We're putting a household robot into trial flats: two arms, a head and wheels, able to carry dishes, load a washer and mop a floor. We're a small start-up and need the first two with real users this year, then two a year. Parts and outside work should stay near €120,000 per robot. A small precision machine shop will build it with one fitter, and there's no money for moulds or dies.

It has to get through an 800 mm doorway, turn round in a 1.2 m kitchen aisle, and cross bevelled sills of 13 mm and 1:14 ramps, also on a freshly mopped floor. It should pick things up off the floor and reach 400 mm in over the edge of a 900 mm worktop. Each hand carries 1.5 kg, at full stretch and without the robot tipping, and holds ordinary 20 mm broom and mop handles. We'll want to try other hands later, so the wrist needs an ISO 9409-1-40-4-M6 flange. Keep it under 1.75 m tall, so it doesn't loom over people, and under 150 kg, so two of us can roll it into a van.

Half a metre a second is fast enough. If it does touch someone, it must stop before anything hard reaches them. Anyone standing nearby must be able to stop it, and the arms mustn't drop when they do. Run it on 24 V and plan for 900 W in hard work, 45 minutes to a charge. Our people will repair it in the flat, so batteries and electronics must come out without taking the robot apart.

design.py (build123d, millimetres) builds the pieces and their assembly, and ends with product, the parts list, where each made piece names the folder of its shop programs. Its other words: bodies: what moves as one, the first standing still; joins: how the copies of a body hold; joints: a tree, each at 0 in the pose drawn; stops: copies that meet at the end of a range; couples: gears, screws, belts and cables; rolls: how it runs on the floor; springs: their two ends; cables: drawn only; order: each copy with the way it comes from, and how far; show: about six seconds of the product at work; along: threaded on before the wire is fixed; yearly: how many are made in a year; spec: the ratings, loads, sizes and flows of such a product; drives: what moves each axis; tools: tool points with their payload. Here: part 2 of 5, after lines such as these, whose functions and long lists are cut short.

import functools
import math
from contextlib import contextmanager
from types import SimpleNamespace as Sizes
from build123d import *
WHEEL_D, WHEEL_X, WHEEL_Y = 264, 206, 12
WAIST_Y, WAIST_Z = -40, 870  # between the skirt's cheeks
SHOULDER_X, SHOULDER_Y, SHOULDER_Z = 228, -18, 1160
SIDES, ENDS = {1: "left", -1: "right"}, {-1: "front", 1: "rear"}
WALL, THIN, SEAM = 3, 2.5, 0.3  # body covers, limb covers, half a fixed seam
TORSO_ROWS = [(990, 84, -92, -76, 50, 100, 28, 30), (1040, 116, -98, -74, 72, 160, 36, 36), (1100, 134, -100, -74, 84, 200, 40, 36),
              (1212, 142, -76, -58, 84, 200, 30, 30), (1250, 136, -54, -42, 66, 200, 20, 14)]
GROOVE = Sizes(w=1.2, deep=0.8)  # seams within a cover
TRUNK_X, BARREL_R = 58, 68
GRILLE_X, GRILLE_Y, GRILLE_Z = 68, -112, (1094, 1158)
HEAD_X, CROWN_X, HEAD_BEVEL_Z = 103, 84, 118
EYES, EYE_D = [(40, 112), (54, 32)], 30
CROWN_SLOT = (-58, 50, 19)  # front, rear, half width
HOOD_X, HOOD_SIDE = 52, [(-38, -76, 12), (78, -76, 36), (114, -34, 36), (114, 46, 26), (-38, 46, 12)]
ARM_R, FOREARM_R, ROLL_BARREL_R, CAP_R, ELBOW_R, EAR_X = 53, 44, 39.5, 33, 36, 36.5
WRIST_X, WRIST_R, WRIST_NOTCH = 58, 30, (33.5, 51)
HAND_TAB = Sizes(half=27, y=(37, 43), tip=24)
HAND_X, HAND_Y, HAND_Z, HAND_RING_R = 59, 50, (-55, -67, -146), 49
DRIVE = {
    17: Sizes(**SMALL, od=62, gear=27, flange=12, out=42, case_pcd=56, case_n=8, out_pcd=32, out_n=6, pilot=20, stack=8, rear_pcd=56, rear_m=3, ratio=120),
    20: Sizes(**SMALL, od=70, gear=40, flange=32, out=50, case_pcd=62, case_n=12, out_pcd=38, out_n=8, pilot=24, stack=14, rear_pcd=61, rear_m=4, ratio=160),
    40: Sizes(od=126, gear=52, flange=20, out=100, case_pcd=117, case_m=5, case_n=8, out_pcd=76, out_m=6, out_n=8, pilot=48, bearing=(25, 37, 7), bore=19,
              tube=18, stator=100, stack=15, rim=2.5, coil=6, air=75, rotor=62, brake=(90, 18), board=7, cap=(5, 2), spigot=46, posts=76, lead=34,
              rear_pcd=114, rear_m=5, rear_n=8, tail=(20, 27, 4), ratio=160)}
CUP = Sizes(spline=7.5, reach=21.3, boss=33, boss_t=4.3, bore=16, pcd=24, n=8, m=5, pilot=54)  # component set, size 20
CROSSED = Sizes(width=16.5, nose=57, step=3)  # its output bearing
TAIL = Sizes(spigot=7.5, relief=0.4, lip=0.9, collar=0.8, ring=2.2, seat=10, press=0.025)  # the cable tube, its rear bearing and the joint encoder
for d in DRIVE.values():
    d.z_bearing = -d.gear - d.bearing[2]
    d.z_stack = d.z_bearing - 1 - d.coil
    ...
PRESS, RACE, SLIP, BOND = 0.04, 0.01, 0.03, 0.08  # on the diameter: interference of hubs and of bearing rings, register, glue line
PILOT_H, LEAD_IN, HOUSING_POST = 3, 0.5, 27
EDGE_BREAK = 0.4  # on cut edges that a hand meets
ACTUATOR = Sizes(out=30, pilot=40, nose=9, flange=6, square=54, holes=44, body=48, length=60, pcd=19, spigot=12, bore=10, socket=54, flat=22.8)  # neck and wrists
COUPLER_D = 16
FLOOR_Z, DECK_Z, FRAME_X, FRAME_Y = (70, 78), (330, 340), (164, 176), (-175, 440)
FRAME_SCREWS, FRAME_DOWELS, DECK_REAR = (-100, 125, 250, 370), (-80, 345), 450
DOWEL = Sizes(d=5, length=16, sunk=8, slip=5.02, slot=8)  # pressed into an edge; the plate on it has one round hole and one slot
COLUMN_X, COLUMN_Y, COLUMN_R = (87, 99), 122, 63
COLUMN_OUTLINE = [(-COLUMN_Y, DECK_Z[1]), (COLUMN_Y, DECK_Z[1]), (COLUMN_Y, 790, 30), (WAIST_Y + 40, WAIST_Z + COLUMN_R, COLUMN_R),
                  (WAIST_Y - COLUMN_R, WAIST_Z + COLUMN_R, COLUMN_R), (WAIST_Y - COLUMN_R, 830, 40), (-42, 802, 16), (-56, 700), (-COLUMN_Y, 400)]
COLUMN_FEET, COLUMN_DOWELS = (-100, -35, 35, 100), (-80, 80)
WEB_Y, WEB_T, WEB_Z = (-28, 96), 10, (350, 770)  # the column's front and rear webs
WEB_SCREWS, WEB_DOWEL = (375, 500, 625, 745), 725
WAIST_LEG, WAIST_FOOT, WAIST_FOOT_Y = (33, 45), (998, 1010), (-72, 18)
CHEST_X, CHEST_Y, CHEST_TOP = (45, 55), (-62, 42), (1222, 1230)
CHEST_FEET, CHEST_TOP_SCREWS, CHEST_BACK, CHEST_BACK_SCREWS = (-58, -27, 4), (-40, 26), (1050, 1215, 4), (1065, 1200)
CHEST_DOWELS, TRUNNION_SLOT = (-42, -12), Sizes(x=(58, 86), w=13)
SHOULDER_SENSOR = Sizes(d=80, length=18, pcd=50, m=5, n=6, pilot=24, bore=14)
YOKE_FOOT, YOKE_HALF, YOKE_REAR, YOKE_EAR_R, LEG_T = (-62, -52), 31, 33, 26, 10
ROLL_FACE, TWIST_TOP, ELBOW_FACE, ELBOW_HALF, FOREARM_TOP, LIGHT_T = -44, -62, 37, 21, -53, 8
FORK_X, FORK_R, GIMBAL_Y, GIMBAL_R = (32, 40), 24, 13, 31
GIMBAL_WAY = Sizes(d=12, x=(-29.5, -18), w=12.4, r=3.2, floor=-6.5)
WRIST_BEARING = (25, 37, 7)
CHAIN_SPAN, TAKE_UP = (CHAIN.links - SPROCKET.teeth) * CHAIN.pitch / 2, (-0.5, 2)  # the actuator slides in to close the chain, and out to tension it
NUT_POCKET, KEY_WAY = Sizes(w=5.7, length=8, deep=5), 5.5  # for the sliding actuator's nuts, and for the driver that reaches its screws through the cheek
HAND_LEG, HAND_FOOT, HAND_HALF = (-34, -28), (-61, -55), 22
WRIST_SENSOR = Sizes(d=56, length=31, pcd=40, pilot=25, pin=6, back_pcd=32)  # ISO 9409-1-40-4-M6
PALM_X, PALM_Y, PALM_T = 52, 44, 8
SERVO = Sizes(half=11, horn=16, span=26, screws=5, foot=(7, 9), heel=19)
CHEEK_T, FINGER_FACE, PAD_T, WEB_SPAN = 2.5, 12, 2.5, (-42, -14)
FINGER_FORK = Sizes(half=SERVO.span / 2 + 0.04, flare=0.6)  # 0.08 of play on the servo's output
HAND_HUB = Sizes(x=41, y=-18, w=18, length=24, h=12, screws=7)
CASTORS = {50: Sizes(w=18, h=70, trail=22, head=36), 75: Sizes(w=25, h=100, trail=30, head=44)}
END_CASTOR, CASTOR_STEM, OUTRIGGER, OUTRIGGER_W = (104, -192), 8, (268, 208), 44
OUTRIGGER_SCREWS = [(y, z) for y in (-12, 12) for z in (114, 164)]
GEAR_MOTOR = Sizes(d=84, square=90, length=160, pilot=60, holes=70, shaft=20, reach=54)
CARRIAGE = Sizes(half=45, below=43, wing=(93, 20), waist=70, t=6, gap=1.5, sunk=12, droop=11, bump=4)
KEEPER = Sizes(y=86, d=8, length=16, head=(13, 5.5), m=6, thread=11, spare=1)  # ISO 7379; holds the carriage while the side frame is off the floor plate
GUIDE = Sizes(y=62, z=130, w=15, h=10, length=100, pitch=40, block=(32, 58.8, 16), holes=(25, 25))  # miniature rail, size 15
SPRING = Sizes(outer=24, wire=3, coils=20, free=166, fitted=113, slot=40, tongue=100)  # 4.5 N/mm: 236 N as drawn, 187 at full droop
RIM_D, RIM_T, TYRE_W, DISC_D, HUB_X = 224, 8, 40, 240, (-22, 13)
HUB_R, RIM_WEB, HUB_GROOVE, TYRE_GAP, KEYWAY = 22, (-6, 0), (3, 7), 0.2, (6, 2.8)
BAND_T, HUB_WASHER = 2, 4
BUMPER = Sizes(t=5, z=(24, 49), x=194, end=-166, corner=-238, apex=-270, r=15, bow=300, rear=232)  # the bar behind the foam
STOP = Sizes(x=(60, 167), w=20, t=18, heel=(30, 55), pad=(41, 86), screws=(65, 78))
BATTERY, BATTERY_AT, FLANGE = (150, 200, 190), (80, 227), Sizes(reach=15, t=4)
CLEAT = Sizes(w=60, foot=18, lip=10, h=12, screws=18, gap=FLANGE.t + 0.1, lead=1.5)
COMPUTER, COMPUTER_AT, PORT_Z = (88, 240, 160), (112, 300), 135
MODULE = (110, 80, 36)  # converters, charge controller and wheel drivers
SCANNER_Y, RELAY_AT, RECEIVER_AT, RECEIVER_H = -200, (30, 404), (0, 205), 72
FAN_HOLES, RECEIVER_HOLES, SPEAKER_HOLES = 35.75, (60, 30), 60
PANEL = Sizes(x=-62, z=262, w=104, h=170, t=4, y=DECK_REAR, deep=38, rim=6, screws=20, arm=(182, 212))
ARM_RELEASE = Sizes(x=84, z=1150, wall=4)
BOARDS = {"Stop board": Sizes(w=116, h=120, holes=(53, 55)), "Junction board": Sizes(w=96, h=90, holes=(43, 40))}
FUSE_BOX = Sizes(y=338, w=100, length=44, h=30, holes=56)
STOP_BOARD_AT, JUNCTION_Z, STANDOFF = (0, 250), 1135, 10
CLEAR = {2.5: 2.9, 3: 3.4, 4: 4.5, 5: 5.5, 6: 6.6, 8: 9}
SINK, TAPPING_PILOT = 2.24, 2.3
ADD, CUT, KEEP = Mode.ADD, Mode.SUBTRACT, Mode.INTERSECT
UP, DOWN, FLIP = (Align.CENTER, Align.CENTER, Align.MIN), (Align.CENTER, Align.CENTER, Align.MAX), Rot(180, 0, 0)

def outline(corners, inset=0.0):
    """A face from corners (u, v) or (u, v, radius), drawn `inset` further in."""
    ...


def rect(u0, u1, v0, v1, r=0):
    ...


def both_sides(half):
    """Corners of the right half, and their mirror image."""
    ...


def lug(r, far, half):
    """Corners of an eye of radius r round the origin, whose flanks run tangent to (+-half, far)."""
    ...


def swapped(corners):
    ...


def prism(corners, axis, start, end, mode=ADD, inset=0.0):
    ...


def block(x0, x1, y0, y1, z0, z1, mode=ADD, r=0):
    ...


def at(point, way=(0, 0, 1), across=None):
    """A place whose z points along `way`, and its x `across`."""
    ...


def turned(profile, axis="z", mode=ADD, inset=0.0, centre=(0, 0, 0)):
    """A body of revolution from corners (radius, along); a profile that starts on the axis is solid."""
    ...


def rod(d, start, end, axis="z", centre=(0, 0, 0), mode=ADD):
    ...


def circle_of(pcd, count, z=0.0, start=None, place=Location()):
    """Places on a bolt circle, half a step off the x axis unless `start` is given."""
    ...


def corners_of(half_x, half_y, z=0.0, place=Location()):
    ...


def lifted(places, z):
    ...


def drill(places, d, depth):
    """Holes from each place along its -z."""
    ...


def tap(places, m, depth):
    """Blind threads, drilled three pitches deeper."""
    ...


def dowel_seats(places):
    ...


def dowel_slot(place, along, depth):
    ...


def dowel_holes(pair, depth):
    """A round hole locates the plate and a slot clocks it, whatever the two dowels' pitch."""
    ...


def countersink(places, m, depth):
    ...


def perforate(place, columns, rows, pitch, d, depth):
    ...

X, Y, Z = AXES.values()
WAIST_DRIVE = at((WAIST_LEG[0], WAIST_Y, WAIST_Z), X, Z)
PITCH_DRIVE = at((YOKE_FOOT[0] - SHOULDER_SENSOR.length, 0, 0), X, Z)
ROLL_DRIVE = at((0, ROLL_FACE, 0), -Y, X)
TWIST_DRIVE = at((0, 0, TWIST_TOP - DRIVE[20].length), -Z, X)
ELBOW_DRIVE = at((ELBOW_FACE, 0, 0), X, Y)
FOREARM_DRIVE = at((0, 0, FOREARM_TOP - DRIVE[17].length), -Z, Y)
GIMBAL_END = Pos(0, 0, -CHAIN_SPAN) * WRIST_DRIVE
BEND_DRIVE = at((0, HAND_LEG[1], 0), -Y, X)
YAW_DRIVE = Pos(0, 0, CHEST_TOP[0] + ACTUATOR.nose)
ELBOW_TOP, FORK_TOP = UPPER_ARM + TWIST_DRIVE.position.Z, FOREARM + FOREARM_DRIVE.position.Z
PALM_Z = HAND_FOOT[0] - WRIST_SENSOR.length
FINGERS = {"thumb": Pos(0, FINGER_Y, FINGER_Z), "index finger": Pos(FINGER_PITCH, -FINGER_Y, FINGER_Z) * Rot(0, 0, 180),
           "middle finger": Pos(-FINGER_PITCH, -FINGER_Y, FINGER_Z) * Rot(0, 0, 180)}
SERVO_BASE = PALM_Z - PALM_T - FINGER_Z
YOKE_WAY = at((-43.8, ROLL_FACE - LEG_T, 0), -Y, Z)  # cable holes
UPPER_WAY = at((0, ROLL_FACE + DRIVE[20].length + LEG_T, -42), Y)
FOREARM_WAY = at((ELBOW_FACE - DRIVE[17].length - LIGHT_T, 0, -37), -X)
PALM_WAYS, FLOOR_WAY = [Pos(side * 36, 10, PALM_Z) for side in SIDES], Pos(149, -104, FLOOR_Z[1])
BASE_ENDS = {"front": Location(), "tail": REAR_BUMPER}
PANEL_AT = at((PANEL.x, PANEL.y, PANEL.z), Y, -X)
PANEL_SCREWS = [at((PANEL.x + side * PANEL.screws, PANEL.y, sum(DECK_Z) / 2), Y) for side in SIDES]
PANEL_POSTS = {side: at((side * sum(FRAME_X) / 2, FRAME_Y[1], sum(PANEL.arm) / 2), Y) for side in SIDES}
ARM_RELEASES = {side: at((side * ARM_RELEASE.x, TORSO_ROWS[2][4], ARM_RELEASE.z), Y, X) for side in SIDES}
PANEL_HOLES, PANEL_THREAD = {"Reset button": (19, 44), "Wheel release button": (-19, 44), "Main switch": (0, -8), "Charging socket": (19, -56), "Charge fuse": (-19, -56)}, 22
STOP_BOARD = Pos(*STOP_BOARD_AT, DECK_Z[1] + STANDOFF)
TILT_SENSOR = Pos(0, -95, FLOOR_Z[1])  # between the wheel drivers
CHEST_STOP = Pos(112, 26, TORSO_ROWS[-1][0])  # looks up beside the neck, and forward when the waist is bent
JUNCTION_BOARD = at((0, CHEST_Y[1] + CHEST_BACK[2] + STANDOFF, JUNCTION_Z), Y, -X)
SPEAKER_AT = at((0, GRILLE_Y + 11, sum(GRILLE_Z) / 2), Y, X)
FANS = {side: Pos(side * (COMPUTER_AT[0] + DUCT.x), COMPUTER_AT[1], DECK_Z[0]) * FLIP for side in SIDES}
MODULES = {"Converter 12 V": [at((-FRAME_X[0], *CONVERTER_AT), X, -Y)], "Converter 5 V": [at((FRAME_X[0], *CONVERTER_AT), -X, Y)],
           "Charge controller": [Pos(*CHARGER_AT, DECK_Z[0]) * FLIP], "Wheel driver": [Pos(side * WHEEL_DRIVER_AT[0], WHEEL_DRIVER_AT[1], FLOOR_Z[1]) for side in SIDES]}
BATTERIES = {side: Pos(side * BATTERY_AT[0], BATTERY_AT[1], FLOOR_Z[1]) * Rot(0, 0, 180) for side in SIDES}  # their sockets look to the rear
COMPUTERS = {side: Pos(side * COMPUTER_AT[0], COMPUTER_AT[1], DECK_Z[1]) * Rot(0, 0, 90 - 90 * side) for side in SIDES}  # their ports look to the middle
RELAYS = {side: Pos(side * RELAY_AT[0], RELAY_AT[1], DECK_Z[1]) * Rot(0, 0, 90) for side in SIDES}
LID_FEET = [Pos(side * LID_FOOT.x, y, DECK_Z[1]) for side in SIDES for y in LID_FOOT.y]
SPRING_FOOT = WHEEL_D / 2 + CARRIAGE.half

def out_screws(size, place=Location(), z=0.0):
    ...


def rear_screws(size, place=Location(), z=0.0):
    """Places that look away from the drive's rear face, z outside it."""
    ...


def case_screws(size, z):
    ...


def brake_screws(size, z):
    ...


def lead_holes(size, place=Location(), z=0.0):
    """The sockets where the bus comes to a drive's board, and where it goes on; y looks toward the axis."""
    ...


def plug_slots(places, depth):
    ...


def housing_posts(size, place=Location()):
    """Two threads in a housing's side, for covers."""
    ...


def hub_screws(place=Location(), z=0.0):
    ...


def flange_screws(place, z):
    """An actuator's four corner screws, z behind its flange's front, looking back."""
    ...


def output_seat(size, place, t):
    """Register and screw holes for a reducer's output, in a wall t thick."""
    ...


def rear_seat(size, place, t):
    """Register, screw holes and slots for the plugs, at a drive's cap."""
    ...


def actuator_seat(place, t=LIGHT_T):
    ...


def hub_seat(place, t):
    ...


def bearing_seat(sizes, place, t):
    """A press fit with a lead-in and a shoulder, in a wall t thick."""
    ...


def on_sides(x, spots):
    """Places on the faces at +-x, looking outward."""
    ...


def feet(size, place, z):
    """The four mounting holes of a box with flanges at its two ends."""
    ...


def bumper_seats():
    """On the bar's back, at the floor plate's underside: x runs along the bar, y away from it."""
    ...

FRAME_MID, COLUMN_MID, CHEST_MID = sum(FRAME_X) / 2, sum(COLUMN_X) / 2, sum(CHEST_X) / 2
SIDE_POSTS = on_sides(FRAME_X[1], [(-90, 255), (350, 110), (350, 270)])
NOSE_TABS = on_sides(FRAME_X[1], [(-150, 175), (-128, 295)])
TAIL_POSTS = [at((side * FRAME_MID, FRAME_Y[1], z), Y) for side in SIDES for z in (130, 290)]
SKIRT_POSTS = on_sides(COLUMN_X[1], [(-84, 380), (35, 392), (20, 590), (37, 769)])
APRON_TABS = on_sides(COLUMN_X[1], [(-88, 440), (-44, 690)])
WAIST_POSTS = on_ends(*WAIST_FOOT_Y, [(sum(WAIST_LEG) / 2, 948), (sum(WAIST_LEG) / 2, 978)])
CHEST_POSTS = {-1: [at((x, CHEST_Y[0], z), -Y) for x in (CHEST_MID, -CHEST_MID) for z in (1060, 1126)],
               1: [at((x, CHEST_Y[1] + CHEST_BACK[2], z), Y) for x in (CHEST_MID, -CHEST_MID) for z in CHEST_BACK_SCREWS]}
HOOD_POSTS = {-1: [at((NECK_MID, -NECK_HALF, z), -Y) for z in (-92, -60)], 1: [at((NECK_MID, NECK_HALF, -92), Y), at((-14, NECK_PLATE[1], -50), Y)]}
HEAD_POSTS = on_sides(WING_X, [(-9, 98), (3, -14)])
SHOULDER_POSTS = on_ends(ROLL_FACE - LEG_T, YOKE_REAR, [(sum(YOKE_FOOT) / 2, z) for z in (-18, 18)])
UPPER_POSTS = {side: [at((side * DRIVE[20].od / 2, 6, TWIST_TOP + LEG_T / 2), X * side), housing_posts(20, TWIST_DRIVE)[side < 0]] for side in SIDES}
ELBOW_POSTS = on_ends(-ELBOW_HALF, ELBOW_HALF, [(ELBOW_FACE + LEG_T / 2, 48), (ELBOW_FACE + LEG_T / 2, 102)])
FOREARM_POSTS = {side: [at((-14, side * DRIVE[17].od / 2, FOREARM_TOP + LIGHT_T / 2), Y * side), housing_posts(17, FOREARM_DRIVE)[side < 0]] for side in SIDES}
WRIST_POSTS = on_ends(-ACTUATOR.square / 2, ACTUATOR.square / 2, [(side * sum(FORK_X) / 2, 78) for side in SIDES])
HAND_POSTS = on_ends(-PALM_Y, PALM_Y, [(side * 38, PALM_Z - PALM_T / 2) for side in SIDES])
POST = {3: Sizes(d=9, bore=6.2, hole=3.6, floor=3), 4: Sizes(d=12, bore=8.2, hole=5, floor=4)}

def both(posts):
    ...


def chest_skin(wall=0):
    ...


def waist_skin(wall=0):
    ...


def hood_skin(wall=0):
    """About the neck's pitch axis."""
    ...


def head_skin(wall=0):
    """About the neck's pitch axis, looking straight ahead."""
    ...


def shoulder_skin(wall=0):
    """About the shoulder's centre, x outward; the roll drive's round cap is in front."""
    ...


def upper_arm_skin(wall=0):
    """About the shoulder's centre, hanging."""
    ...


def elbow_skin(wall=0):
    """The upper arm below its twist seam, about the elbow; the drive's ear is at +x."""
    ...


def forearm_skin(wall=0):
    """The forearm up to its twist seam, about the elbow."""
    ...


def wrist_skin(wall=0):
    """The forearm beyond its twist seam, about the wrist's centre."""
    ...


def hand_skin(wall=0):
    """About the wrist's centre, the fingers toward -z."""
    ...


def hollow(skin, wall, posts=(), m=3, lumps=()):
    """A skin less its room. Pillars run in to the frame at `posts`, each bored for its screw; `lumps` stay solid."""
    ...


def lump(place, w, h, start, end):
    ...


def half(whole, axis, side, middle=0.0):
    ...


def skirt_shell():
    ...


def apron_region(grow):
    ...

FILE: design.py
def make_skirt_front():
    with BuildPart() as region:
        prism(apron_region(-SEAM), "y", -300, -30)
    with BuildPart() as panel:
        add(skirt_shell())
        add(region.part, mode=KEEP)
        add([lump(p, 14, 14, -1, 80) for p in (SKIRT_POSTS[1][0], SKIRT_POSTS[-1][0])], mode=CUT)
    return panel.part


@functools.cache
def make_skirt_side(side):
    with BuildPart() as region:
        prism(apron_region(SEAM), "y", -300, -30 + 2 * SEAM)
        add(lump(SKIRT_POSTS[1][0], 14, 14, -1, 80), mode=CUT)
    with BuildPart() as panel:
        if side < 0:
            add(mirror(make_skirt_side(1), Plane.YZ, mode=Mode.PRIVATE))
        else:
            add(half(skirt_shell(), "x", 1))
            add(region.part, mode=CUT)
    return panel.part


@functools.cache
def waist_shell():
    with BuildPart() as shell:
        hollow(waist_skin, WALL, both(WAIST_POSTS))
        rod(DRIVE[40].od + 3, -TRUNK_X - 1, 0, "x", (0, WAIST_Y, WAIST_Z), CUT)
        rod(DRIVE[40].od - 6, 0, TRUNK_X + 1, "x", (0, WAIST_Y, WAIST_Z), CUT)
        for x in (-35, 35):  # the barrel's two grooves
            with BuildPart(mode=CUT):
                turned(rect(BARREL_R - 1.2, BARREL_R + 2, x - 1.5, x + 1.5), "x", centre=(0, WAIST_Y, WAIST_Z))
                block(-60, 60, -200, WAIST_Y - 46, 700, 1000, KEEP)
    return shell.part


def make_waist_cover(side):
    return half(waist_shell(), "y", side, WAIST_Y)


@functools.cache
def chest_shell():
    with BuildPart() as shell:
        pads = [lump(p, 8, 8, -11, 0) for p in circle_of(SPEAKER_HOLES, 2, 0, 0, SPEAKER_AT)] + [lump(p, 34, 34, -ARM_RELEASE.wall, 0) for p in (*ARM_RELEASES.values(), CHEST_STOP)]
        hollow(chest_skin, WALL, CHEST_POSTS[-1] + CHEST_POSTS[1], 4, pads)
        drill(lifted((*ARM_RELEASES.values(), CHEST_STOP), 1), PANEL_THREAD + 0.4, ARM_RELEASE.wall + 2)  # each arm's release button, behind its shoulder, and the stop button on top
        block(-TRUNK_X + WALL - 1, TRUNK_X - WALL + 1, WAIST_Y - 40, 32, TORSO_ROWS[0][0] - 1, TORSO_ROWS[0][0] + WALL + 1, CUT, 2)
        drill(circle_of(SPEAKER_HOLES, 2, 0, 0, SPEAKER_AT), TAPPING_PILOT, 9)
        perforate(at((0, GRILLE_Y, sum(GRILLE_Z) / 2), -Y, X), 7, 7, 7, 3, WALL + 1)
        for x in (-50, 50):
            for z in (-17, 17):
                perforate(at((x, GRILLE_Y, sum(GRILLE_Z) / 2 + z), -Y, X), 4, 2, 7, 3, WALL + 1)
    return shell.part


def make_chest_cover(side):
    return half(chest_shell(), "y", side)


@functools.cache
def hood_shell():
    with BuildPart() as shell:
        hollow(hood_skin, THIN, both(HOOD_POSTS))
        prism([(-60, -46), (10, -46), (56, 50), (-60, 50)], "x", -60, 60, CUT)  # open under the head
    return shell.part


def make_hood(side):
    return half(hood_shell(), "y", side)


def make_head_shell():
    front, rear, slot = CROWN_SLOT
    with BuildPart() as shell:
        hollow(head_skin, THIN, both(HEAD_POSTS))
        with BuildPart(mode=CUT):  # open underneath
            prism([(-120, -60), (-120, 12), (88, 2), (88, -60)], "x", -HEAD_X + 13, HEAD_X - 13)
            with Locations(*both(HEAD_POSTS)):
                Cylinder(POST[3].d / 2, 10, align=UP, mode=CUT)
        prism(both_sides([(62, -20), (36, 22, 20)]), "y", -140, -100, CUT)  # the arch under the face
        prism(both_sides([(HEAD_X - 13, -60), (HEAD_X - 13, 0), (HOOD_X + 14, 88, 20)]), "y", 60, 120, CUT)  # room for the hood
        drill([at((side * x, -140, z), -Y) for x, z in EYES for side in SIDES], EYE_D, 26)
        block(-slot, slot, front, rear, 125, 150, CUT, slot - 1)
    return shell.part


@functools.cache
def shoulder_shell():
    with BuildPart() as shell:
        hollow(shoulder_skin, THIN, both(SHOULDER_POSTS))
        prism(swapped(lug(YOKE_EAR_R + 3.5, -54, YOKE_HALF + 1)), "y", -50, -40, CUT)  # the yoke's ear comes through
        block(-54, -36, -46, 8, -YOKE_HALF - 1, YOKE_HALF + 1, CUT)  # slides on over it
    return shell.part


def make_shoulder_cover(side):
    return half(shoulder_shell(), "y", side)


@functools.cache
def upper_arm_shell():
    with BuildPart() as shell:
        hollow(upper_arm_skin, THIN, both(UPPER_POSTS))
        for y in (-8, 22):  # the band round the barrel
            with BuildPart(mode=CUT):
                turned(rect(ROLL_BARREL_R - 0.8, ROLL_BARREL_R + 1, y - 0.6, y + 0.6), "y")
                block(-50, 50, -50, 50, 2, 50, KEEP)
    return shell.part


def make_upper_arm_cover(side):
    return half(upper_arm_shell(), "x", side)


@functools.cache
def elbow_shell():
    with BuildPart() as shell:
        hollow(elbow_skin, THIN, both(ELBOW_POSTS))
        rod(2 * ELBOW_R + 3, -70, EAR_X, "x", mode=CUT)
        with BuildPart(mode=CUT):  # the bracket comes through
            prism(lug(ELBOW_HALF + 2, 70, ELBOW_HALF + 2), "x", 34, 40)
            with Locations(*both(ELBOW_POSTS)):
                Cylinder(POST[3].d / 2, 10, align=UP, mode=CUT)
    return shell.part


def make_elbow_cover(arm, side):
    """The front (-1) or rear (1) half, for the left (1) or right (-1) arm."""
    with BuildPart() as cover:
        add(half(elbow_shell(), "y", side) if arm > 0 else mirror(half(elbow_shell(), "y", side), Plane.YZ, mode=Mode.PRIVATE))
    return cover.part


@functools.cache
def forearm_shell():
    with BuildPart() as shell:
        hollow(forearm_skin, THIN, both(FOREARM_POSTS))
    return shell.part


def make_forearm_cover(arm, side):
    with BuildPart() as cover:
        add(half(forearm_shell(), "y", side) if arm > 0 else mirror(half(forearm_shell(), "y", side), Plane.YZ, mode=Mode.PRIVATE))
    return cover.part


def make_wrist_cover():
    """Two of them, turned half round, close over the fork."""
    x, z = WRIST_NOTCH
    with BuildPart() as shell:
        hollow(wrist_skin, THIN, WRIST_POSTS[1], lumps=[lump(Location(), 2 * x, 120, z, z + THIN)])
        prism(rect(-x, x, -50, z, 6), "y", -60, 60, CUT)
        for side in SIDES:  # the fork's cheeks come through
            block(side * (FORK_X[0] - 0.5), side * x, -ACTUATOR.square / 2 - 0.5, ACTUATOR.square / 2 + 0.5, z - 8, z + THIN + 1, CUT)
    return half(shell.part, "y", 1)


def make_hand_cover():
    """Two of them, turned half round, make the box and the wrist's two tabs."""
    (_, step, front), (inner, outer) = HAND_Z, HAND_TAB.y
    tab = both_sides([(HAND_TAB.half, step - 1), (HAND_TAB.half, HAND_TAB.tip, 9)])
    with BuildPart() as shell:
        hollow(hand_skin, THIN, HAND_POSTS[1])
        block(-HAND_X + 7, HAND_X - 7, -HAND_Y + 8, HAND_Y - 8, front - 1, front + THIN + 1, CUT, 3)
        for side in SIDES:
            prism(tab, "y", side * inner, side * outer)
        prism(tab, "y", THIN - outer, outer - THIN, CUT, THIN)
        block(-GROOVE.w / 2, GROOVE.w / 2, HAND_Y - GROOVE.deep, HAND_Y + 1, front, step, CUT)  # the seam down its middle
    return half(shell.part, "y", 1)


def make_wheel_disc():
    """Snaps into the hub's groove with four hooks, and pulls off over their ramps."""
    r, face, seat, catch = DISC_D / 2, TYRE_W / 2, RIM_D / 2 - RIM_T - 4, HUB_GROOVE[1]
    with BuildPart() as hooks:
        turned([(HUB_R + 7, face + 11), (HUB_R + 0.2, face + 11), (HUB_R + 0.2, catch), (HUB_R - 0.7, catch - 0.9), (HUB_R - 0.7, catch - 1.4), (HUB_R + 0.6, catch - 4),
                (HUB_R + 3, catch - 4), (HUB_R + 4, face + 6)])
        prism(both_sides([(7, -r), (7, -7), (r, -7), (r, 7), (7, 7), (7, r)]), "z", 0, 40, KEEP)
    with BuildPart() as disc:
        turned([(0, face + 10), (30, face + 10), (seat, face + 2), (seat, face), (r, face), (r, face + 4, 3), (40, face + 13, 300), (0, face + 13)])
        add(hooks.part)
        for place in circle_of(DISC_D, 2):  # notches behind its edge, to pry it off
            add(lump(place, 24, 15, face - 1, face + 2), mode=CUT)
    return disc.part


# ================================================================ joint drives and wheels: turned pieces
def make_motor_housing(size):
    d = DRIVE[size]
    front, back, seat, c = -d.gear, d.cap[0] - d.length, (d.bearing[1] - RACE) / 2, LEAD_IN
    spigot, coils, stator = (d.out + 4 - SLIP) / 2, d.stator / 2 - d.rim / 2, (d.stator + BOND) / 2
    with BuildPart() as housing:
        turned([(seat - 1.5, front + 2), (spigot - c, front + 2), (spigot, front + 2 - c), (spigot, front), (d.od / 2, front), (d.od / 2, back), (stator + c, back),
                (stator, back + c), (stator, d.z_stack), (coils, d.z_stack), (coils, d.z_bearing), (seat + c, d.z_bearing), (seat, d.z_bearing + c), (seat, front), (seat - 1.5, front)])
        tap(case_screws(size, front), d.case_m, 2 * d.case_m + 3)
        tap(rear_screws(size, z=-d.cap[0]), d.rear_m, 2 * d.rear_m + 3)
        if size < 40:
            drill(housing_posts(size), 3, d.od / 2 - stator + 1)
    return housing.part


def make_motor_cap(size):
    d = DRIVE[size]
    back, seat, c = -d.length, (d.bearing[1] - RACE) / 2, LEAD_IN
    inner, outer, end, reader = (d.stator - SLIP) / 2, (d.spigot - SLIP) / 2, back - TAIL.spigot, d.spigot / 2 - 2
    tail, lip, relief = (d.tail[1] - RACE) / 2, d.tail[1] / 2 - 1.2, d.z_floor - TAIL.relief
    with BuildPart() as cap:
        turned([(seat + c, d.z_cap), (inner - c, d.z_cap), (inner, d.z_cap - c), (inner, back + d.cap[0]), (d.od / 2, back + d.cap[0]), (d.od / 2, back), (outer, back),
                (outer, end + c), (outer - c, end), (reader, end), (reader, d.z_tail - TAIL.collar), (tail + c, d.z_tail - TAIL.collar), (tail, d.z_tail - TAIL.collar + c),
                (tail, relief - TAIL.lip), (lip, relief - TAIL.lip), (lip, relief), (seat - 1.5, relief), (seat - 1.5, d.z_floor), (seat, d.z_floor), (seat, d.z_cap - c)])
        drill(rear_screws(size), CLEAR[d.rear_m], d.cap[0])
        countersink(brake_screws(size, back), 3, sum(d.cap))
        plug_slots(lead_holes(size), sum(d.cap))
    return cap.part


def make_rotor_shaft(size):
    d = DRIVE[size]
    journal, nose, seat, c = (d.bearing[0] + RACE) / 2, (d.bearing[0] - 1 + PRESS) / 2, (d.rotor - BOND) / 2, 0.3
    tip, collar, rotor_end, end = 10 - d.gear, d.z_stack + 2, d.z_stack - d.stack - 2, d.z_cap - d.bearing[2]
    with BuildPart() as shaft:
        turned([(d.bore / 2, tip), (nose - c, tip), (nose, tip - c), (nose, 3 - d.gear), (journal, 2.5 - d.gear), (journal, d.z_bearing),
                (d.hub / 2, d.z_bearing), (d.hub / 2, d.z_bearing - 1), (seat + 1, d.z_bearing - 1), (seat + 1, collar), (seat, collar), (seat, rotor_end + c), (seat - c, rotor_end),
                (d.hub / 2 + 1.5, rotor_end), (d.hub / 2 + 1.5, d.z_brake - 1), (d.hub / 2, d.z_brake - 1),  # the brake's hub stops here
                (d.hub / 2, d.z_cap + c), (d.hub / 2 - c, d.z_cap), (journal, d.z_cap), (journal, end + c), (journal - c, end), (d.bore / 2, end)])
    return shaft.part


def make_cable_tube(size):
    """Keeps the cable off the spinning shaft, and brings the joint's angle to the rear. Its bearing is pressed on first, up to the collar.
    Both then go in from behind, the nose into the output and the outer ring onto the cap's lip, and are pushed out the same way with the encoder's ring left on."""
    d, c = DRIVE[size], 0.3
    bore, body, journal, collar, seat = d.tube / 2 - 1, (d.tube + TAIL.press) / 2, (d.tail[0] + RACE) / 2, d.tail[0] / 2 + 0.9, (d.tail[0] - BOND) / 2
    start = d.z_tail + d.tail[2] + c
    with BuildPart() as tube:
        turned([(bore, 0), (body - c, 0), (body, -c), (body, start), (journal - c, start), (journal, start - c), (journal, d.z_tail), (collar, d.z_tail),
                (collar, d.z_tail - TAIL.collar), (seat, d.z_tail - TAIL.collar), (seat, d.z_end), (bore + 1, d.z_end), (bore, d.z_end + 1)])
    return tube.part


def make_gear_housing():
    """Size 20: one bore centres the output bearing and the circular spline."""
    d, r, c = DRIVE[20], CUP.pilot / 2, LEAD_IN
    front, back = -CROSSED.width, CUP.spline - d.gear
    with BuildPart() as housing:
        turned([(r + c, front), (d.od / 2, front), (d.od / 2, back), (r + c, back), (r, back + c), (r, front - c)])
        drill(case_screws(20, front), CLEAR[d.case_m], front - back)
    return housing.part


def trunnion_slot():
    s = TRUNNION_SLOT
    return rect(-s.w / 2, s.w / 2, *(x - WAIST_LEG[0] for x in s.x), s.w / 2 - 1)


def make_waist_trunnion():
    """In the frame of the waist drive."""
    d, c = DRIVE[40], LEAD_IN
    face, end = WAIST_LEG[1] - WAIST_LEG[0], COLUMN_X[1] - WAIST_LEG[0]
    spigot, journal = (d.pilot - SLIP) / 2, (d.bearing[0] + RACE) / 2
    with BuildPart() as trunnion:
        turned([(8, face - 4), (spigot - c, face - 4), (spigot, face - 4 + c), (spigot, face), (45, face), (45, face + 6), (20, face + 6), (14.3, face + 12),
                (14.3, end - d.bearing[2]), (journal, end - d.bearing[2]), (journal, end - c), (journal - c, end), (8, end)])
        drill(out_screws(40, z=face + 6), CLEAR[d.out_m], 6)
        prism(trunnion_slot(), "x", 0, 20, CUT)  # the trunk leaves the axis here
    return trunnion.part


def make_wheel_rim():
    """About its axle, z outward."""
    r, half_w, inner, bore, c = (RIM_D - TYRE_GAP) / 2, TYRE_W / 2, RIM_D / 2 - RIM_T, GEAR_MOTOR.shaft / 2, LEAD_IN
    bare = [(HUB_R, HUB_X[0]), (inner, HUB_X[0]), (r + BAND_T, HUB_X[0]), (inner, half_w), (HUB_R, HUB_X[1]), (bore, HUB_X[1])]
    with BuildPart() as rim:
        turned([(bore + c, HUB_X[0]), (HUB_R, HUB_X[0]), (HUB_R, RIM_WEB[0]), (inner, RIM_WEB[0]), (inner, HUB_X[0]), (r + BAND_T, HUB_X[0]), (r + BAND_T, -half_w), (r, -half_w),
                (r, half_w - 1), (r - 1, half_w), (inner, half_w), (inner, RIM_WEB[1]), (HUB_R, RIM_WEB[1]), (HUB_R, HUB_X[1]), (bore, HUB_X[1]), (bore, HUB_X[0] + c)])
        chamfer([e for e in rim.edges().filter_by(GeomType.CIRCLE) if any(math.dist((e.radius, e.arc_center.Z), corner) < 0.01 for corner in bare)], EDGE_BREAK)
        ring(2 * HUB_R + 2, 2 * HUB_R - 2, *HUB_GROOVE, CUT)
        block(0, bore + KEYWAY[1], -KEYWAY[0] / 2, KEYWAY[0] / 2, *HUB_X, CUT)  # keyway, DIN 6885
    return rim.part


# ================================================================ frame plates
def frame_screws(z, way):
    return [at((side * FRAME_MID, y, z), way) for side in SIDES for y in FRAME_SCREWS]


def column_screws(z):
    return [at((side * COLUMN_MID, y, z), -Z) for side in SIDES for y in COLUMN_FEET]


def web_screws(x):
    return on_sides(x, [(y, z) for y in WEB_Y for z in WEB_SCREWS])


def frame_dowels(z, way):
    return {side: [at((side * FRAME_MID, y, z), way) for y in FRAME_DOWELS] for side in SIDES}


def column_dowels():
    """In the right plate; the left one takes its place from the waist's bearing and the front web."""
    return [at((-COLUMN_MID, y, DECK_Z[1]), -Z) for y in COLUMN_DOWELS]


def web_dowels(spots=WEB_Y):
    return on_sides(COLUMN_X[0], [(y, WEB_DOWEL) for y in spots])


def chest_dowels():
    return on_sides(CHEST_X[0], [(y, sum(WAIST_FOOT) / 2) for y in CHEST_DOWELS])


def axle_place(side):
    """At the gear motor's flange: z outward, x up."""
    return at((side * FRAME_X[0], WHEEL_Y, WHEEL_D / 2), X * side, Z)


def guide_places(side):
    """On the side frame: z outward, x up."""
    return [at((side * FRAME_X[1], WHEEL_Y + k * GUIDE.y, GUIDE.z), X * side, Z) for k in (1, -1)]


def keeper_places(side):
    z = WHEEL_D / 2 - CARRIAGE.wing[1] - CARRIAGE.droop - KEEPER.spare - KEEPER.head[0] / 2
    return [at((side * FRAME_X[1], WHEEL_Y + k * KEEPER.y, z), X * side) for k in (1, -1)]


def rail_screws(place, z=0.0):
    return [place * Pos(k * GUIDE.pitch, 0, -z) * FLIP for k in (-1, 0, 1)]


def block_screws(z):
    """In the carriage's frame."""
    return [p for k in (1, -1) for p in corners_of(GUIDE.holes[0] / 2, GUIDE.holes[1] / 2, z, Pos(0, k * GUIDE.y, 0))]


def gear_motor_screws(z):
    return corners_of(GEAR_MOTOR.holes / 2, GEAR_MOTOR.holes / 2, z)


def outrigger_screws(side, x):
    return [at((side * x, OUTRIGGER[1] + y, z), -X * side) for y, z in OUTRIGGER_SCREWS]


def end_castors():
    return {f"{SIDES[side]} {end}": frame * Pos(turn * side * END_CASTOR[0], END_CASTOR[1], FLOOR_Z[0]) * Rot(0, 0, 90 * turn)
            for (end, frame), turn in zip(BASE_ENDS.items(), (1, -1)) for side in SIDES}


def bar_screws(seats, y):
    return [seat * at((0, -y, sum(BUMPER.z) / 2 - FLOOR_Z[0]), -Y) for seat in seats]


def stop_screws(place, z):
    return [place * Pos(0, y, -z) * FLIP for y in STOP.screws]


def scanner_screws(z):
    return [at((x, SCANNER_Y + 10, z), -Z) for x in (-20, 20)]


def relay_screws(place, z):
    return [place * Pos(x, 0, z) for x in (-34, 34)]


def fuse_box_screws(z):
    return [Pos(side * FUSE_BOX.holes, FUSE_BOX.y, z) for side in SIDES]


def battery_screws(z):
    """Through the rear flanges; the front ones slide under cleats."""
    return [p for place in BATTERIES.values() for p in feet(BATTERY, place, z)[1::2]]


def cleat_places():
    return [Pos(side * BATTERY_AT[0], BATTERY_AT[1] - BATTERY[1] / 2 - FLANGE.reach, FLOOR_Z[1]) for side in SIDES]


def cleat_screws(place, z):
    return [place * Pos(side * CLEAT.screws, -CLEAT.foot / 2, z) for side in SIDES]


def deck_screws(z):
    return [p for side in SIDES for p in feet(COMPUTER, COMPUTERS[side], z) + relay_screws(RELAYS[side], z)] + fuse_box_screws(DECK_Z[1] + z)

def module_screws(kind, z):
    """All four on a wall, two across a box that stands or hangs."""
    return [p for place in MODULES[kind] for p in feet(MODULE, place, z)[::1 if kind.startswith("Converter") else 3]]


def fan_screws(z):
    return [p for place in FANS.values() for p in corners_of(FAN_HOLES, FAN_HOLES, z, place)]


def tilt_sensor_screws(z, place=TILT_SENSOR):
    return [place * Pos(0, y, z) for y in (-23, 23)]


def board_holes(name, place=Location(), z=0.0):
    return corners_of(*BOARDS[name].holes, z, place)


def make_floor_plate():
    low, top = FLOOR_Z
    x, t, gearbox = FRAME_X[1], top - low, GEAR_MOTOR.square / 2 + 3
    with BuildPart() as plate:
        prism(both_sides([(60, -240, 40), (x, -197, 12), (x, DECK_REAR, 10)]), "z", low, top)
        for side in SIDES:
            for x0, x1, y0, y1, r in ((108, FRAME_X[0] + 1, WHEEL_Y - gearbox, WHEEL_Y + gearbox, 2), (30, 130, 142, 312, 16)):  # the gearbox dips into the first
                block(side * x0, side * x1, y0, y1, low, top, CUT, r)
        block(-80, 80, -24, 48, low, top, CUT, 16)
        chamfer(plate.faces().sort_by(Axis.Z)[-1].edges(), EDGE_BREAK)
        for pair in frame_dowels(low, -Z).values():
            dowel_holes(pair, t)
        drill(battery_screws(0) + [s for p in cleat_places() for s in cleat_screws(p, 0)], 6, t)
        drill(module_screws("Wheel driver", 0) + tilt_sensor_screws(0), 4, t)
        drill([FLOOR_WAY], 14, t)
        chamfer(plate.faces().sort_by(Axis.Z)[0].edges(), EDGE_BREAK)  # these holes lie open underneath; heads and brackets cover the others
        drill(frame_screws(low, -Z), CLEAR[6], t)
        drill(lifted(end_castors().values(), t), 10, t)
        drill(scanner_screws(low), CLEAR[4], t)
        drill([s for end in BASE_ENDS.values() for p in bumper_seats() for s in stop_screws(end * p, 0)], 6, t)
    return plate.part


@functools.cache
def make_side_frame():
    """The left one; the right one is the same plate, moved across. The wheel's spring sits on the tongue over the arch."""
    (inner, outer), (front, rear), low, top = FRAME_X, FRAME_Y, FLOOR_Z[1], DECK_Z[0]
    t, arch, crown, seat = outer - inner, CARRIAGE.half + CARRIAGE.gap, SPRING_FOOT + CARRIAGE.bump, SPRING_FOOT + SPRING.fitted
    tongue = [(t / 2 - 2, seat - SPRING.tongue), (t / 2, seat - SPRING.tongue + 4), (t / 2, seat)]
    opening = both_sides(tongue + [(SPRING.slot / 2, seat, 4), (SPRING.slot / 2, crown), (arch, crown, 2), (arch, low - 1)])
    with BuildPart() as plate:
        prism([(front, low), (rear, low), (rear, top), (-126, top), (front, 262, 20)], "x", inner, outer)
        prism([(WHEEL_Y + y, *rest) for y, *rest in opening], "x", inner, outer, CUT)
        for window in (rect(60, 130, 206, 290, 20), rect(150, 324, 196, 290, 20), rect(252, 324, 108, 176, 20), rect(110, 172, 112, 176, 20), rect(374, 416, 150, 270, 20)):
            prism(window, "x", inner, outer, CUT)
        drill(outrigger_screws(1, inner), CLEAR[6], t)
        drill([p for place in guide_places(1) for p in rail_screws(place, t)], CLEAR[4], t)
        drill(SIDE_POSTS[1] + NOSE_TABS[1] + module_screws("Converter 5 V", 0), 4, t)
        tap(frame_screws(low, -Z)[:4] + frame_screws(top, Z)[:4], 6, 14)
        drill(keeper_places(1), KEEPER.m, t)
        tap(TAIL_POSTS[:2], 4, 10)
        tap([PANEL_POSTS[1]], 3, 7)
        dowel_seats(frame_dowels(low, -Z)[1] + frame_dowels(top, Z)[1])
    return plate.part


def carriage_levels():
    """Its wings' two faces, from the gear motor's flange."""
    inner = FRAME_X[1] - FRAME_X[0] + GUIDE.block[2]
    return inner, inner + CARRIAGE.t


def make_wheel_carriage():
    """In the axle's frame. Its boss reaches through the side frame's arch, and stops on the arch's crown and on the floor plate."""
    c, (inner, outer) = CARRIAGE, carriage_levels()
    with BuildPart() as carriage:
        block(-c.below, c.half, -c.half, c.half, 0, outer, r=6)
        prism(swapped(both_sides([(c.half, -c.below, 6), (c.waist, -c.wing[1], 12), (c.wing[0], -c.wing[1], 3), (c.wing[0], c.wing[1] - 6, 6), (c.half, c.half, 6)])), "z", inner, outer)
        rod(GEAR_MOTOR.pilot + 0.1, 0, outer, mode=CUT)
        drill(gear_motor_screws(outer), CLEAR[6], outer)
        drill(gear_motor_screws(outer), 11, outer - c.sunk)
        countersink(block_screws(outer), 3, c.t)
    return carriage.part


def make_wheel_spring():
    with BuildPart() as spring:
        ring(SPRING.outer, SPRING.outer - 2 * SPRING.wire, 0, SPRING.fitted)
    return spring.part


def make_battery_cleat():
    """The flange's edge lies at y = 0; the lip has a lead-in."""
    c = CLEAT
    with BuildPart() as cleat:
        prism([(-c.foot, 0), (-2, 0), (-2, c.gap), (c.lip - c.lead, c.gap), (c.lip, c.gap + c.lead), (c.lip, c.h), (-c.foot, c.h)], "x", -c.w / 2, c.w / 2)
        drill(cleat_screws(Location(), c.h), CLEAR[6], c.h)
    return cleat.part


def make_deck():
    low, top = DECK_Z
    t = top - low
    with BuildPart() as plate:
        block(-FRAME_X[1], FRAME_X[1], -126, DECK_REAR, low, top, r=10)
        block(-70, 70, -10, 76, low, top, CUT, 16)  # cable ways
        block(-62, 62, 126, 184, low, top, CUT, 16)
        block(-15, 15, 428, DECK_REAR + 20, low, top, CUT, 8)
        drill(FANS.values(), 76, t)  # each fan blows up through its computer's heat sink
        drill(frame_screws(top, Z) + column_screws(low), CLEAR[6], t)
        dowel_holes(frame_dowels(top, Z)[1], t)
        dowel_holes(lifted(column_dowels(), t), t)
        drill(deck_screws(0) + module_screws("Charge controller", 0), 4, t)
        drill(board_holes("Stop board", STOP_BOARD, -STANDOFF) + fan_screws(0), 3, t)
        tap(PANEL_SCREWS, 4, 10)
        drill(LID_FEET, 10, t)
    return plate.part


def make_column_plate(side):
    """The left one carries the trunnion's bearing, the right one the waist drive."""
    inner, outer, low, t = side * COLUMN_X[0], side * COLUMN_X[1], DECK_Z[1], COLUMN_X[1] - COLUMN_X[0]
    with BuildPart() as plate:
        prism(COLUMN_OUTLINE, "x", inner, outer)
        for z0, z1 in ((420, 565), (612, 742)):
            prism(rect(-4, 72, z0, z1, 20), "x", inner, outer, CUT)
        drill(web_screws(COLUMN_X[1])[side], CLEAR[5], t)
        drill(SKIRT_POSTS[side] + APRON_TABS[side], 4, t)
        tap([p for p in column_screws(low) if p.position.X * side > 0], 6, 14)
        if side > 0:
            dowel_slot(lifted(web_dowels()[side], t)[0], Z, t)
            bearing_seat(DRIVE[40].bearing, at((outer, WAIST_Y, WAIST_Z), X), t)
        else:
            dowel_seats(column_dowels())
            drill(lifted(web_dowels()[side], t), DOWEL.slip, t)
            rear_seat(40, WAIST_DRIVE, t)
    return plate.part


def make_column_web():
    with BuildPart() as plate:
        prism(rect(-COLUMN_X[0], COLUMN_X[0], *WEB_Z), "y", -WEB_T / 2, WEB_T / 2)
        for z0, z1 in zip(WEB_SCREWS, WEB_SCREWS[1:]):
            prism(rect(-52, 52, z0 + 14, z1 - 14, 20), "y", -WEB_T, WEB_T, CUT)
        tap(both(on_sides(COLUMN_X[0], [(0, z) for z in WEB_SCREWS])), 5, 11)
        dowel_seats(both(web_dowels([0])))
    return plate.part


def chest_feet(x):
    return on_sides(x, [(y, sum(WAIST_FOOT) / 2) for y in CHEST_FEET])


def chest_top_screws(z):
    return [Pos(side * CHEST_MID, y, z) for side in SIDES for y in CHEST_TOP_SCREWS]


def chest_back_screws(y):
    return [at((side * CHEST_MID, y, z), Y) for side in SIDES for z in (1100, 1165)]


def make_chest_plate(side):
    (front, rear), top, low = CHEST_Y, CHEST_TOP[0], WAIST_FOOT[0] - 3
    inner, outer = side * CHEST_X[0], side * CHEST_X[1]
    with BuildPart() as plate:
        prism([(front - 6, low, 4), (14, low, 4), (rear, 1040, 20), (rear, top), (front + 12, top), (front, top - 24, 10), (front, 1030), (front - 6, 1016)], "x", inner, outer)
        prism(rect(-38, 18, 1040, 1104, 14), "x", inner, outer, CUT)
        rear_seat(20, shoulder_mount(side) * PITCH_DRIVE, LEG_T)
        drill(chest_feet(CHEST_X[1])[side], CLEAR[6], LEG_T)
        dowel_holes(lifted(chest_dowels()[side], LEG_T), LEG_T)
        mine = lambda places: [p for p in places if p.position.X * side > 0]
        tap(mine(chest_top_screws(top)), 5, 10)
        tap(mine(chest_back_screws(rear) + CHEST_POSTS[-1] + lifted(CHEST_POSTS[1], -CHEST_BACK[2])), 4, 10)
    return plate.part


def shoulder_mount(side):
    return Pos(side * SHOULDER_X, SHOULDER_Y, SHOULDER_Z) * Rot(0, 0, 90 - 90 * side)


def make_chest_top():
    with BuildPart() as plate:
        block(-CHEST_X[1], CHEST_X[1], -48, CHEST_Y[1], *CHEST_TOP, r=3)
        actuator_seat(YAW_DRIVE)
        drill(chest_top_screws(CHEST_TOP[1]), CLEAR[5], LIGHT_T)
    return plate.part


def make_chest_back():
    low, top, t = CHEST_BACK
    with BuildPart() as plate:
        prism(rect(-CHEST_X[1] - 3, CHEST_X[1] + 3, low, top, 4), "y", CHEST_Y[1], CHEST_Y[1] + t)
        prism(rect(-38, 38, 1181, 1208, 6), "y", CHEST_Y[1], CHEST_Y[1] + t, CUT)  # cable ways
        prism(rect(-36, 36, low - 10, low + 16, 6), "y", CHEST_Y[1], CHEST_Y[1] + t, CUT)
        drill(chest_back_screws(CHEST_Y[1] + t) + CHEST_POSTS[1], CLEAR[4], t)
        drill(board_holes("Junction board", JUNCTION_BOARD, -STANDOFF), 3, t)
    return plate.part


def make_service_panel():
    """Screwed to the deck's edge; its arm rests on a standoff on the right side frame."""
    x, y, end = PANEL.w / 2 + PANEL.rim, PANEL.h / 2 + PANEL.rim, PANEL.x + FRAME_X[1]
    low, high = (z - PANEL.z for z in PANEL.arm)
    with BuildPart() as plate:
        prism([(-x, -y, 3), (x, -y, 3), (x, low, 3), (end, low, 3), (end, high, 3), (x, high, 3), (x, y, 3), (-x, y, 3)], "z", 0, PANEL.t)
        drill([PANEL_AT.inverse() * p for p in lifted(PANEL_SCREWS, PANEL.t)], CLEAR[4], PANEL.t)
        drill([Pos(PANEL.x + FRAME_MID, (low + high) / 2, PANEL.t)], CLEAR[3], PANEL.t)
        drill([Pos(*centre, PANEL.t) for centre in PANEL_HOLES.values()], PANEL_THREAD + 0.4, PANEL.t)  # IEC 60947-5-1, D22
    return plate.part


def make_outrigger():
    """The left one, about its castor's axis."""
    root, low = FRAME_X[1] - OUTRIGGER[0], CASTORS[75].h
    with BuildPart() as bracket:
        prism([(root, low, 1), (22, low, 1), (22, low + 16, 1), (-20, low + 16, 10), (root + 40, 177, 1), (root, 177, 1)], "y", -OUTRIGGER_W / 2, OUTRIGGER_W / 2)
        chamfer(bracket.faces().filter_by(Axis.Y).edges(), EDGE_BREAK)
        drill([Pos(0, 0, low + 16)], 10, 16)
        tap([Pos(-OUTRIGGER[0], -OUTRIGGER[1], 0) * p for p in outrigger_screws(1, FRAME_X[1])], 6, 16)
    return bracket.part


def make_bumper_stop():
    """Reaches under the cover and carries the bar."""
    (front, rear), (low, high) = STOP.pad, (z - FLOOR_Z[0] for z in BUMPER.z)
    with BuildPart() as stop:
        prism([(rear, 0), (rear, -STOP.t), (STOP.heel[1], -STOP.t, 9), (STOP.heel[0], low, 4), (0, low), (0, high), (front, high, 8.5), (front, 0)], "x", -STOP.w / 2, STOP.w / 2)
        drill(stop_screws(Location(), STOP.t), CLEAR[6], STOP.t)
        tap(bar_screws([Pos(0, 0, 0)], 0), 5, 12)
    return stop.part


def bumper_path():
    b = BUMPER
    return [(b.x, b.end), (b.x, b.corner, b.r), (0, b.apex, b.bow), (-b.x, b.corner, b.r), (-b.x, b.end)]


def bumper_band(inner, outer):
    """What lies between two distances in front of the bar's middle line."""
    closed = [(x, BUMPER.end + 100) if y == BUMPER.end else (x, y, *r) for x, y, *r in bumper_path()]
    prism(closed, "z", *BUMPER.z, inset=-outer)
    prism(closed, "z", *BUMPER.z, CUT, -inner)
    block(-300, 300, BUMPER.end, 100, *BUMPER.z, CUT)


def make_bumper():
    with BuildPart() as bar:
        bumper_band(-BUMPER.t / 2, BUMPER.t / 2)
        countersink(bar_screws(bumper_seats(), BUMPER.t), 5, BUMPER.t)
    return bar.part


# ================================================================ links: angle brackets milled from solid
def make_waist_bracket():
    (inner, outer), (low, top), (front, rear) = WAIST_LEG, WAIST_FOOT, WAIST_FOOT_Y
    with BuildPart() as bracket:
        prism([(front, top), (front, 926, 20), (WAIST_Y - 48, 905, 20), (WAIST_Y - 48, WAIST_Z - 48, 48), (WAIST_Y + 48, WAIST_Z - 48, 48), (WAIST_Y + 48, 900, 20), (rear, 920, 20), (rear, top)], "x", inner, outer)
        block(-outer, outer, front, rear, low, top)
        output_seat(40, WAIST_DRIVE, outer - inner)
        prism(rect(WAIST_Y - 14, WAIST_Y + 14, 917, 972, 8), "x", inner, outer, CUT)  # cable ways
        drill([Pos(0, WAIST_Y, top)], 30, top - low)
        tap(both(chest_feet(outer)), 6, 13)
        dowel_seats(both(chest_dowels()))
        tap(both(WAIST_POSTS), 3, 7)
    return bracket.part


def sensor_screws(z):
    return circle_of(SHOULDER_SENSOR.pcd, SHOULDER_SENSOR.n, z, 0, PITCH_DRIVE)


def make_shoulder_yoke():
    outer = ROLL_FACE - LEG_T
    with BuildPart() as yoke:
        prism([(outer, -YOKE_HALF), (YOKE_REAR, -YOKE_HALF, 6), (YOKE_REAR, YOKE_HALF, 6), (outer, YOKE_HALF)], "x", *YOKE_FOOT)
        prism([(YOKE_FOOT[0], -YOKE_HALF), (YOKE_FOOT[1], -YOKE_HALF), *swapped(lug(YOKE_EAR_R, YOKE_FOOT[1], YOKE_HALF))[2:0:-1], (YOKE_FOOT[1], YOKE_HALF), (YOKE_FOOT[0], YOKE_HALF)], "y", outer, ROLL_FACE)
        output_seat(20, ROLL_DRIVE, LEG_T)
        drill([at((YOKE_FOOT[1], 0, 0), X)], SHOULDER_SENSOR.pilot, LEG_T)
        drill(sensor_screws(SHOULDER_SENSOR.length + LEG_T), CLEAR[SHOULDER_SENSOR.m], LEG_T)
        drill([YOKE_WAY], COUPLER_D, LEG_T)
        tap(both(SHOULDER_POSTS), 3, 7)
    return yoke.part


def make_upper_arm_bracket():
    r, inner = DRIVE[20].od / 2, ROLL_FACE + DRIVE[20].length
    with BuildPart() as bracket:
        prism(lug(r, TWIST_TOP, r), "y", inner, inner + LEG_T)
        prism(lug(r, inner + LEG_T, r), "z", TWIST_TOP, TWIST_TOP + LEG_T)
        rear_seat(20, ROLL_DRIVE, LEG_T)
        rear_seat(20, TWIST_DRIVE, LEG_T)
        drill([UPPER_WAY], 16, LEG_T)
        tap([UPPER_POSTS[side][0] for side in SIDES], 3, 7)
    return bracket.part


def make_elbow_bracket():
    outer, eye = ELBOW_FACE + LEG_T, DRIVE[20].out / 2
    with BuildPart() as bracket:
        prism(lug(ELBOW_HALF, ELBOW_TOP, ELBOW_HALF), "x", ELBOW_FACE, outer)
        prism(swapped(both_sides([(ELBOW_HALF, outer), (ELBOW_HALF, 30, 12), (eye, 14, eye), (eye, -eye, eye)])), "z", ELBOW_TOP - LEG_T, ELBOW_TOP)
        output_seat(17, ELBOW_DRIVE, LEG_T)
        output_seat(20, at((0, 0, ELBOW_TOP), -Z, X), LEG_T)
        prism(rect(-7, 7, 62, 96, 6), "x", ELBOW_FACE, outer, CUT)  # cable way
        tap(both(ELBOW_POSTS), 3, 7)
    return bracket.part


def make_forearm_bracket():
    r, inner = DRIVE[17].od / 2, ELBOW_FACE - DRIVE[17].length
    with BuildPart() as bracket:
        prism(lug(r, FOREARM_TOP, r), "x", inner - LIGHT_T, inner)
        prism(swapped(lug(r, inner - LIGHT_T, r)), "z", FOREARM_TOP, FOREARM_TOP + LIGHT_T)
        rear_seat(17, ELBOW_DRIVE, LIGHT_T)
        rear_seat(17, FOREARM_DRIVE, LIGHT_T)
        drill([FOREARM_WAY], 14, LIGHT_T)
        tap([FOREARM_POSTS[side][0] for side in SIDES], 3, 7)
    return bracket.part


def fork_outline():
    half = ACTUATOR.square / 2
    return both_sides([(FORK_R, -FORK_R, FORK_R), (half, 56), (half, CHAIN_SPAN + half + 2, 10), (ELBOW_HALF, FORK_TOP - LIGHT_T - 3, 12), (ELBOW_HALF, FORK_TOP)])


def fork_screws(x):
    return [at((-x, y, FORK_TOP - LIGHT_T / 2), -X) for y in (-13, 0, 13)]


def take_up_middle(x):
    """The pitch actuator's axis, half way along its slots."""
    return at((x, 0, CHAIN_SPAN + sum(TAKE_UP) / 2), X, Y)


def take_up_screws(x):
    return corners_of(ACTUATOR.holes / 2, ACTUATOR.holes / 2, place=take_up_middle(x))


def take_up_slot(w, length):
    """Corners of a slot in which something of that size slides through the whole take-up."""
    half = (length + TAKE_UP[1] - TAKE_UP[0]) / 2
    return rect(-w / 2, w / 2, -half, half, w / 2)


def nut_pockets():
    """The nuts lie sunk under the chain, and can't turn."""
    return [place * outline(take_up_slot(NUT_POCKET.w, NUT_POCKET.length)) for place in take_up_screws(FORK_X[1])]


def make_wrist_fork():
    with BuildPart() as fork:
        prism(fork_outline(), "x", *FORK_X)
        block(-FORK_X[0], FORK_X[1], -ELBOW_HALF, ELBOW_HALF, FORK_TOP - LIGHT_T, FORK_TOP)
        output_seat(17, at((0, 0, FORK_TOP), -Z, Y), LIGHT_T)
        for places, d in (([take_up_middle(FORK_X[1])], ACTUATOR.pilot + 0.2), (take_up_screws(FORK_X[1]), CLEAR[3])):  # the actuator slides, to tension the chain
            extrude([place * outline(take_up_slot(d, d)) for place in places], amount=LIGHT_T, dir=-X, mode=CUT)
        extrude(nut_pockets(), amount=NUT_POCKET.deep, dir=-X, mode=CUT)
        bearing_seat(WRIST_BEARING, at((FORK_X[0], 0, 0), -X), LIGHT_T)
        tap(both(WRIST_POSTS)[::2], 3, 6)
        tap(fork_screws(FORK_X[0]), 4, 9)
    return fork.part


def make_wrist_cheek():
    with BuildPart() as cheek:
        prism(fork_outline(), "x", -FORK_X[1], -FORK_X[0])
        prism(rect(-16, 16, 44, 112, 12), "x", -FORK_X[1], -FORK_X[0], CUT)
        bearing_seat(WRIST_BEARING, at((-FORK_X[0], 0, 0), X), LIGHT_T)
        tap(both(WRIST_POSTS)[1::2], 3, 7)
        drill(fork_screws(FORK_X[1]), CLEAR[4], LIGHT_T)
        drill(take_up_screws(-FORK_X[0]), KEY_WAY, LIGHT_T)
    return cheek.part


def gimbal_profile():
    """As turned: radius, and length along the pitch axis."""
    body, shoulder, far, near, c = FORK_X[0] - 1, FORK_X[0] - 0.1, FORK_X[0] + WRIST_BEARING[2], GIMBAL_END.position.X, LEAD_IN
    journal, spigot = (WRIST_BEARING[0] + RACE) / 2, (ACTUATOR.spigot - SLIP) / 2
    return [(0, -far), (journal - c, -far), (journal, c - far), (journal, -shoulder), (GIMBAL_Y + 1, -shoulder), (GIMBAL_Y + 1, -body), (GIMBAL_R, -body), (GIMBAL_R, body),
            (GIMBAL_Y + 1, body), (GIMBAL_Y + 1, shoulder), (journal, shoulder), (journal, near - c), (journal - c, near), (spigot, near), (spigot, near + 2 - c), (spigot - c, near + 2), (0, near + 2)]


def gimbal_pocket():
    return rect(*GIMBAL_WAY.x, -GIMBAL_WAY.w / 2, GIMBAL_WAY.w / 2, GIMBAL_WAY.r)


def make_wrist_gimbal():
    with BuildPart() as gimbal:
        turned(gimbal_profile(), "x")
        block(-50, 50, -GIMBAL_Y, GIMBAL_Y + 2, -50, 50, KEEP)
        rod(ACTUATOR.body + 0.1, -20, 20, "y", mode=CUT)
        rod(GIMBAL_WAY.d, -50, -ACTUATOR.body / 2 - 1, "x", mode=CUT)  # the bus comes in on the pitch axis, and leaves beside the actuator
        prism(gimbal_pocket(), "y", GIMBAL_WAY.floor, 20, CUT)
        tap([p * FLIP for p in flange_screws(BEND_DRIVE, ACTUATOR.flange)], 3, 8)
        tap(hub_screws(GIMBAL_END), 3, 8)
    return gimbal.part


def hand_screws(z):
    return circle_of(WRIST_SENSOR.back_pcd, 4, z)


def make_hand_bracket():
    with BuildPart() as bracket:
        prism(both_sides([(HAND_HALF, HAND_FOOT[0]), (HAND_HALF, HAND_FOOT[1]), (12, -38, 12), (16, 15, 14.5)]), "y", *HAND_LEG)
        prism(lug(HAND_HALF, HAND_LEG[0], HAND_HALF), "z", *HAND_FOOT)
        hub_seat(BEND_DRIVE, HAND_LEG[1] - HAND_LEG[0])
        drill([Pos(0, 0, HAND_FOOT[1])], 16, HAND_FOOT[1] - HAND_FOOT[0])
        drill(hand_screws(HAND_FOOT[1]), CLEAR[4], HAND_FOOT[1] - HAND_FOOT[0])
    return bracket.part


def palm_screws(z):
    return circle_of(WRIST_SENSOR.pcd, 4, -z, place=FLIP)


def servo_feet(place, z=0.0):
    return [place * Pos(side * SERVO.foot[0], SERVO.foot[1], SERVO_BASE + z) for side in SIDES]


def hand_hub_screws(z):
    return [Pos(HAND_HUB.x, HAND_HUB.y + k * HAND_HUB.screws, PALM_Z + z) for k in (1, -1)]


def make_palm():
    with BuildPart() as palm:
        block(-PALM_X, PALM_X, -PALM_Y, PALM_Y, PALM_Z - PALM_T, PALM_Z, r=8)
        rod(WRIST_SENSOR.pilot - 0.1, PALM_Z, PALM_Z + 2)  # ISO 9409-1-40-4-M6, with room for the pin's place
        drill([Pos(WRIST_SENSOR.pcd / 2, 0, PALM_Z)], WRIST_SENSOR.pin, PALM_T)
        countersink(palm_screws(PALM_Z - PALM_T), 6, PALM_T)
        drill([p for place in FINGERS.values() for p in servo_feet(place, PALM_T)], CLEAR[3], PALM_T)
        drill(PALM_WAYS, 14, PALM_T)
        drill(hand_hub_screws(0), 3, PALM_T)
        tap(both(HAND_POSTS), 3, 7)
    return palm.part


def horn_screws(x):
    return on_sides(x, [(0, -SERVO.screws), (0, SERVO.screws)])


def web_holes():
    return [at((0, -FINGER_FACE, z), -Y) for z in (-21, -35)]


def finger_fork(root):
    """The gap between the cheeks, with a lead-in at its mouth. Countersunk screws centre each cheek on the servo's output."""
    inner, mouth = FINGER_FORK.half, FINGER_FORK.half + FINGER_FORK.flare
    prism(both_sides([(inner, root, 3.5), (inner, SERVO.horn / 2), (mouth, SERVO.horn / 2 + 2), (mouth, 30)]), "y", -20, 20, CUT)
    countersink(both(horn_screws(inner + CHEEK_T)), 2.5, CHEEK_T)


def make_finger_link():
    """A channel that carries the outer servo; the gripping side is -y."""
    inner, outer, (end, start) = FINGER_FORK.half, FINGER_FORK.half + CHEEK_T, WEB_SPAN
    with BuildPart() as link:
        prism([(10, 10, 10), (-10, 10, 9), (-FINGER_FACE, start + 6), (-FINGER_FACE, end), (10, end, 6)], "x", -outer, outer)
        block(-inner, inner, -FINGER_FACE + CHEEK_T, 20, end - 1, 20, CUT)
        finger_fork(start)
        countersink(web_holes(), 2.5, CHEEK_T)
    return link.part
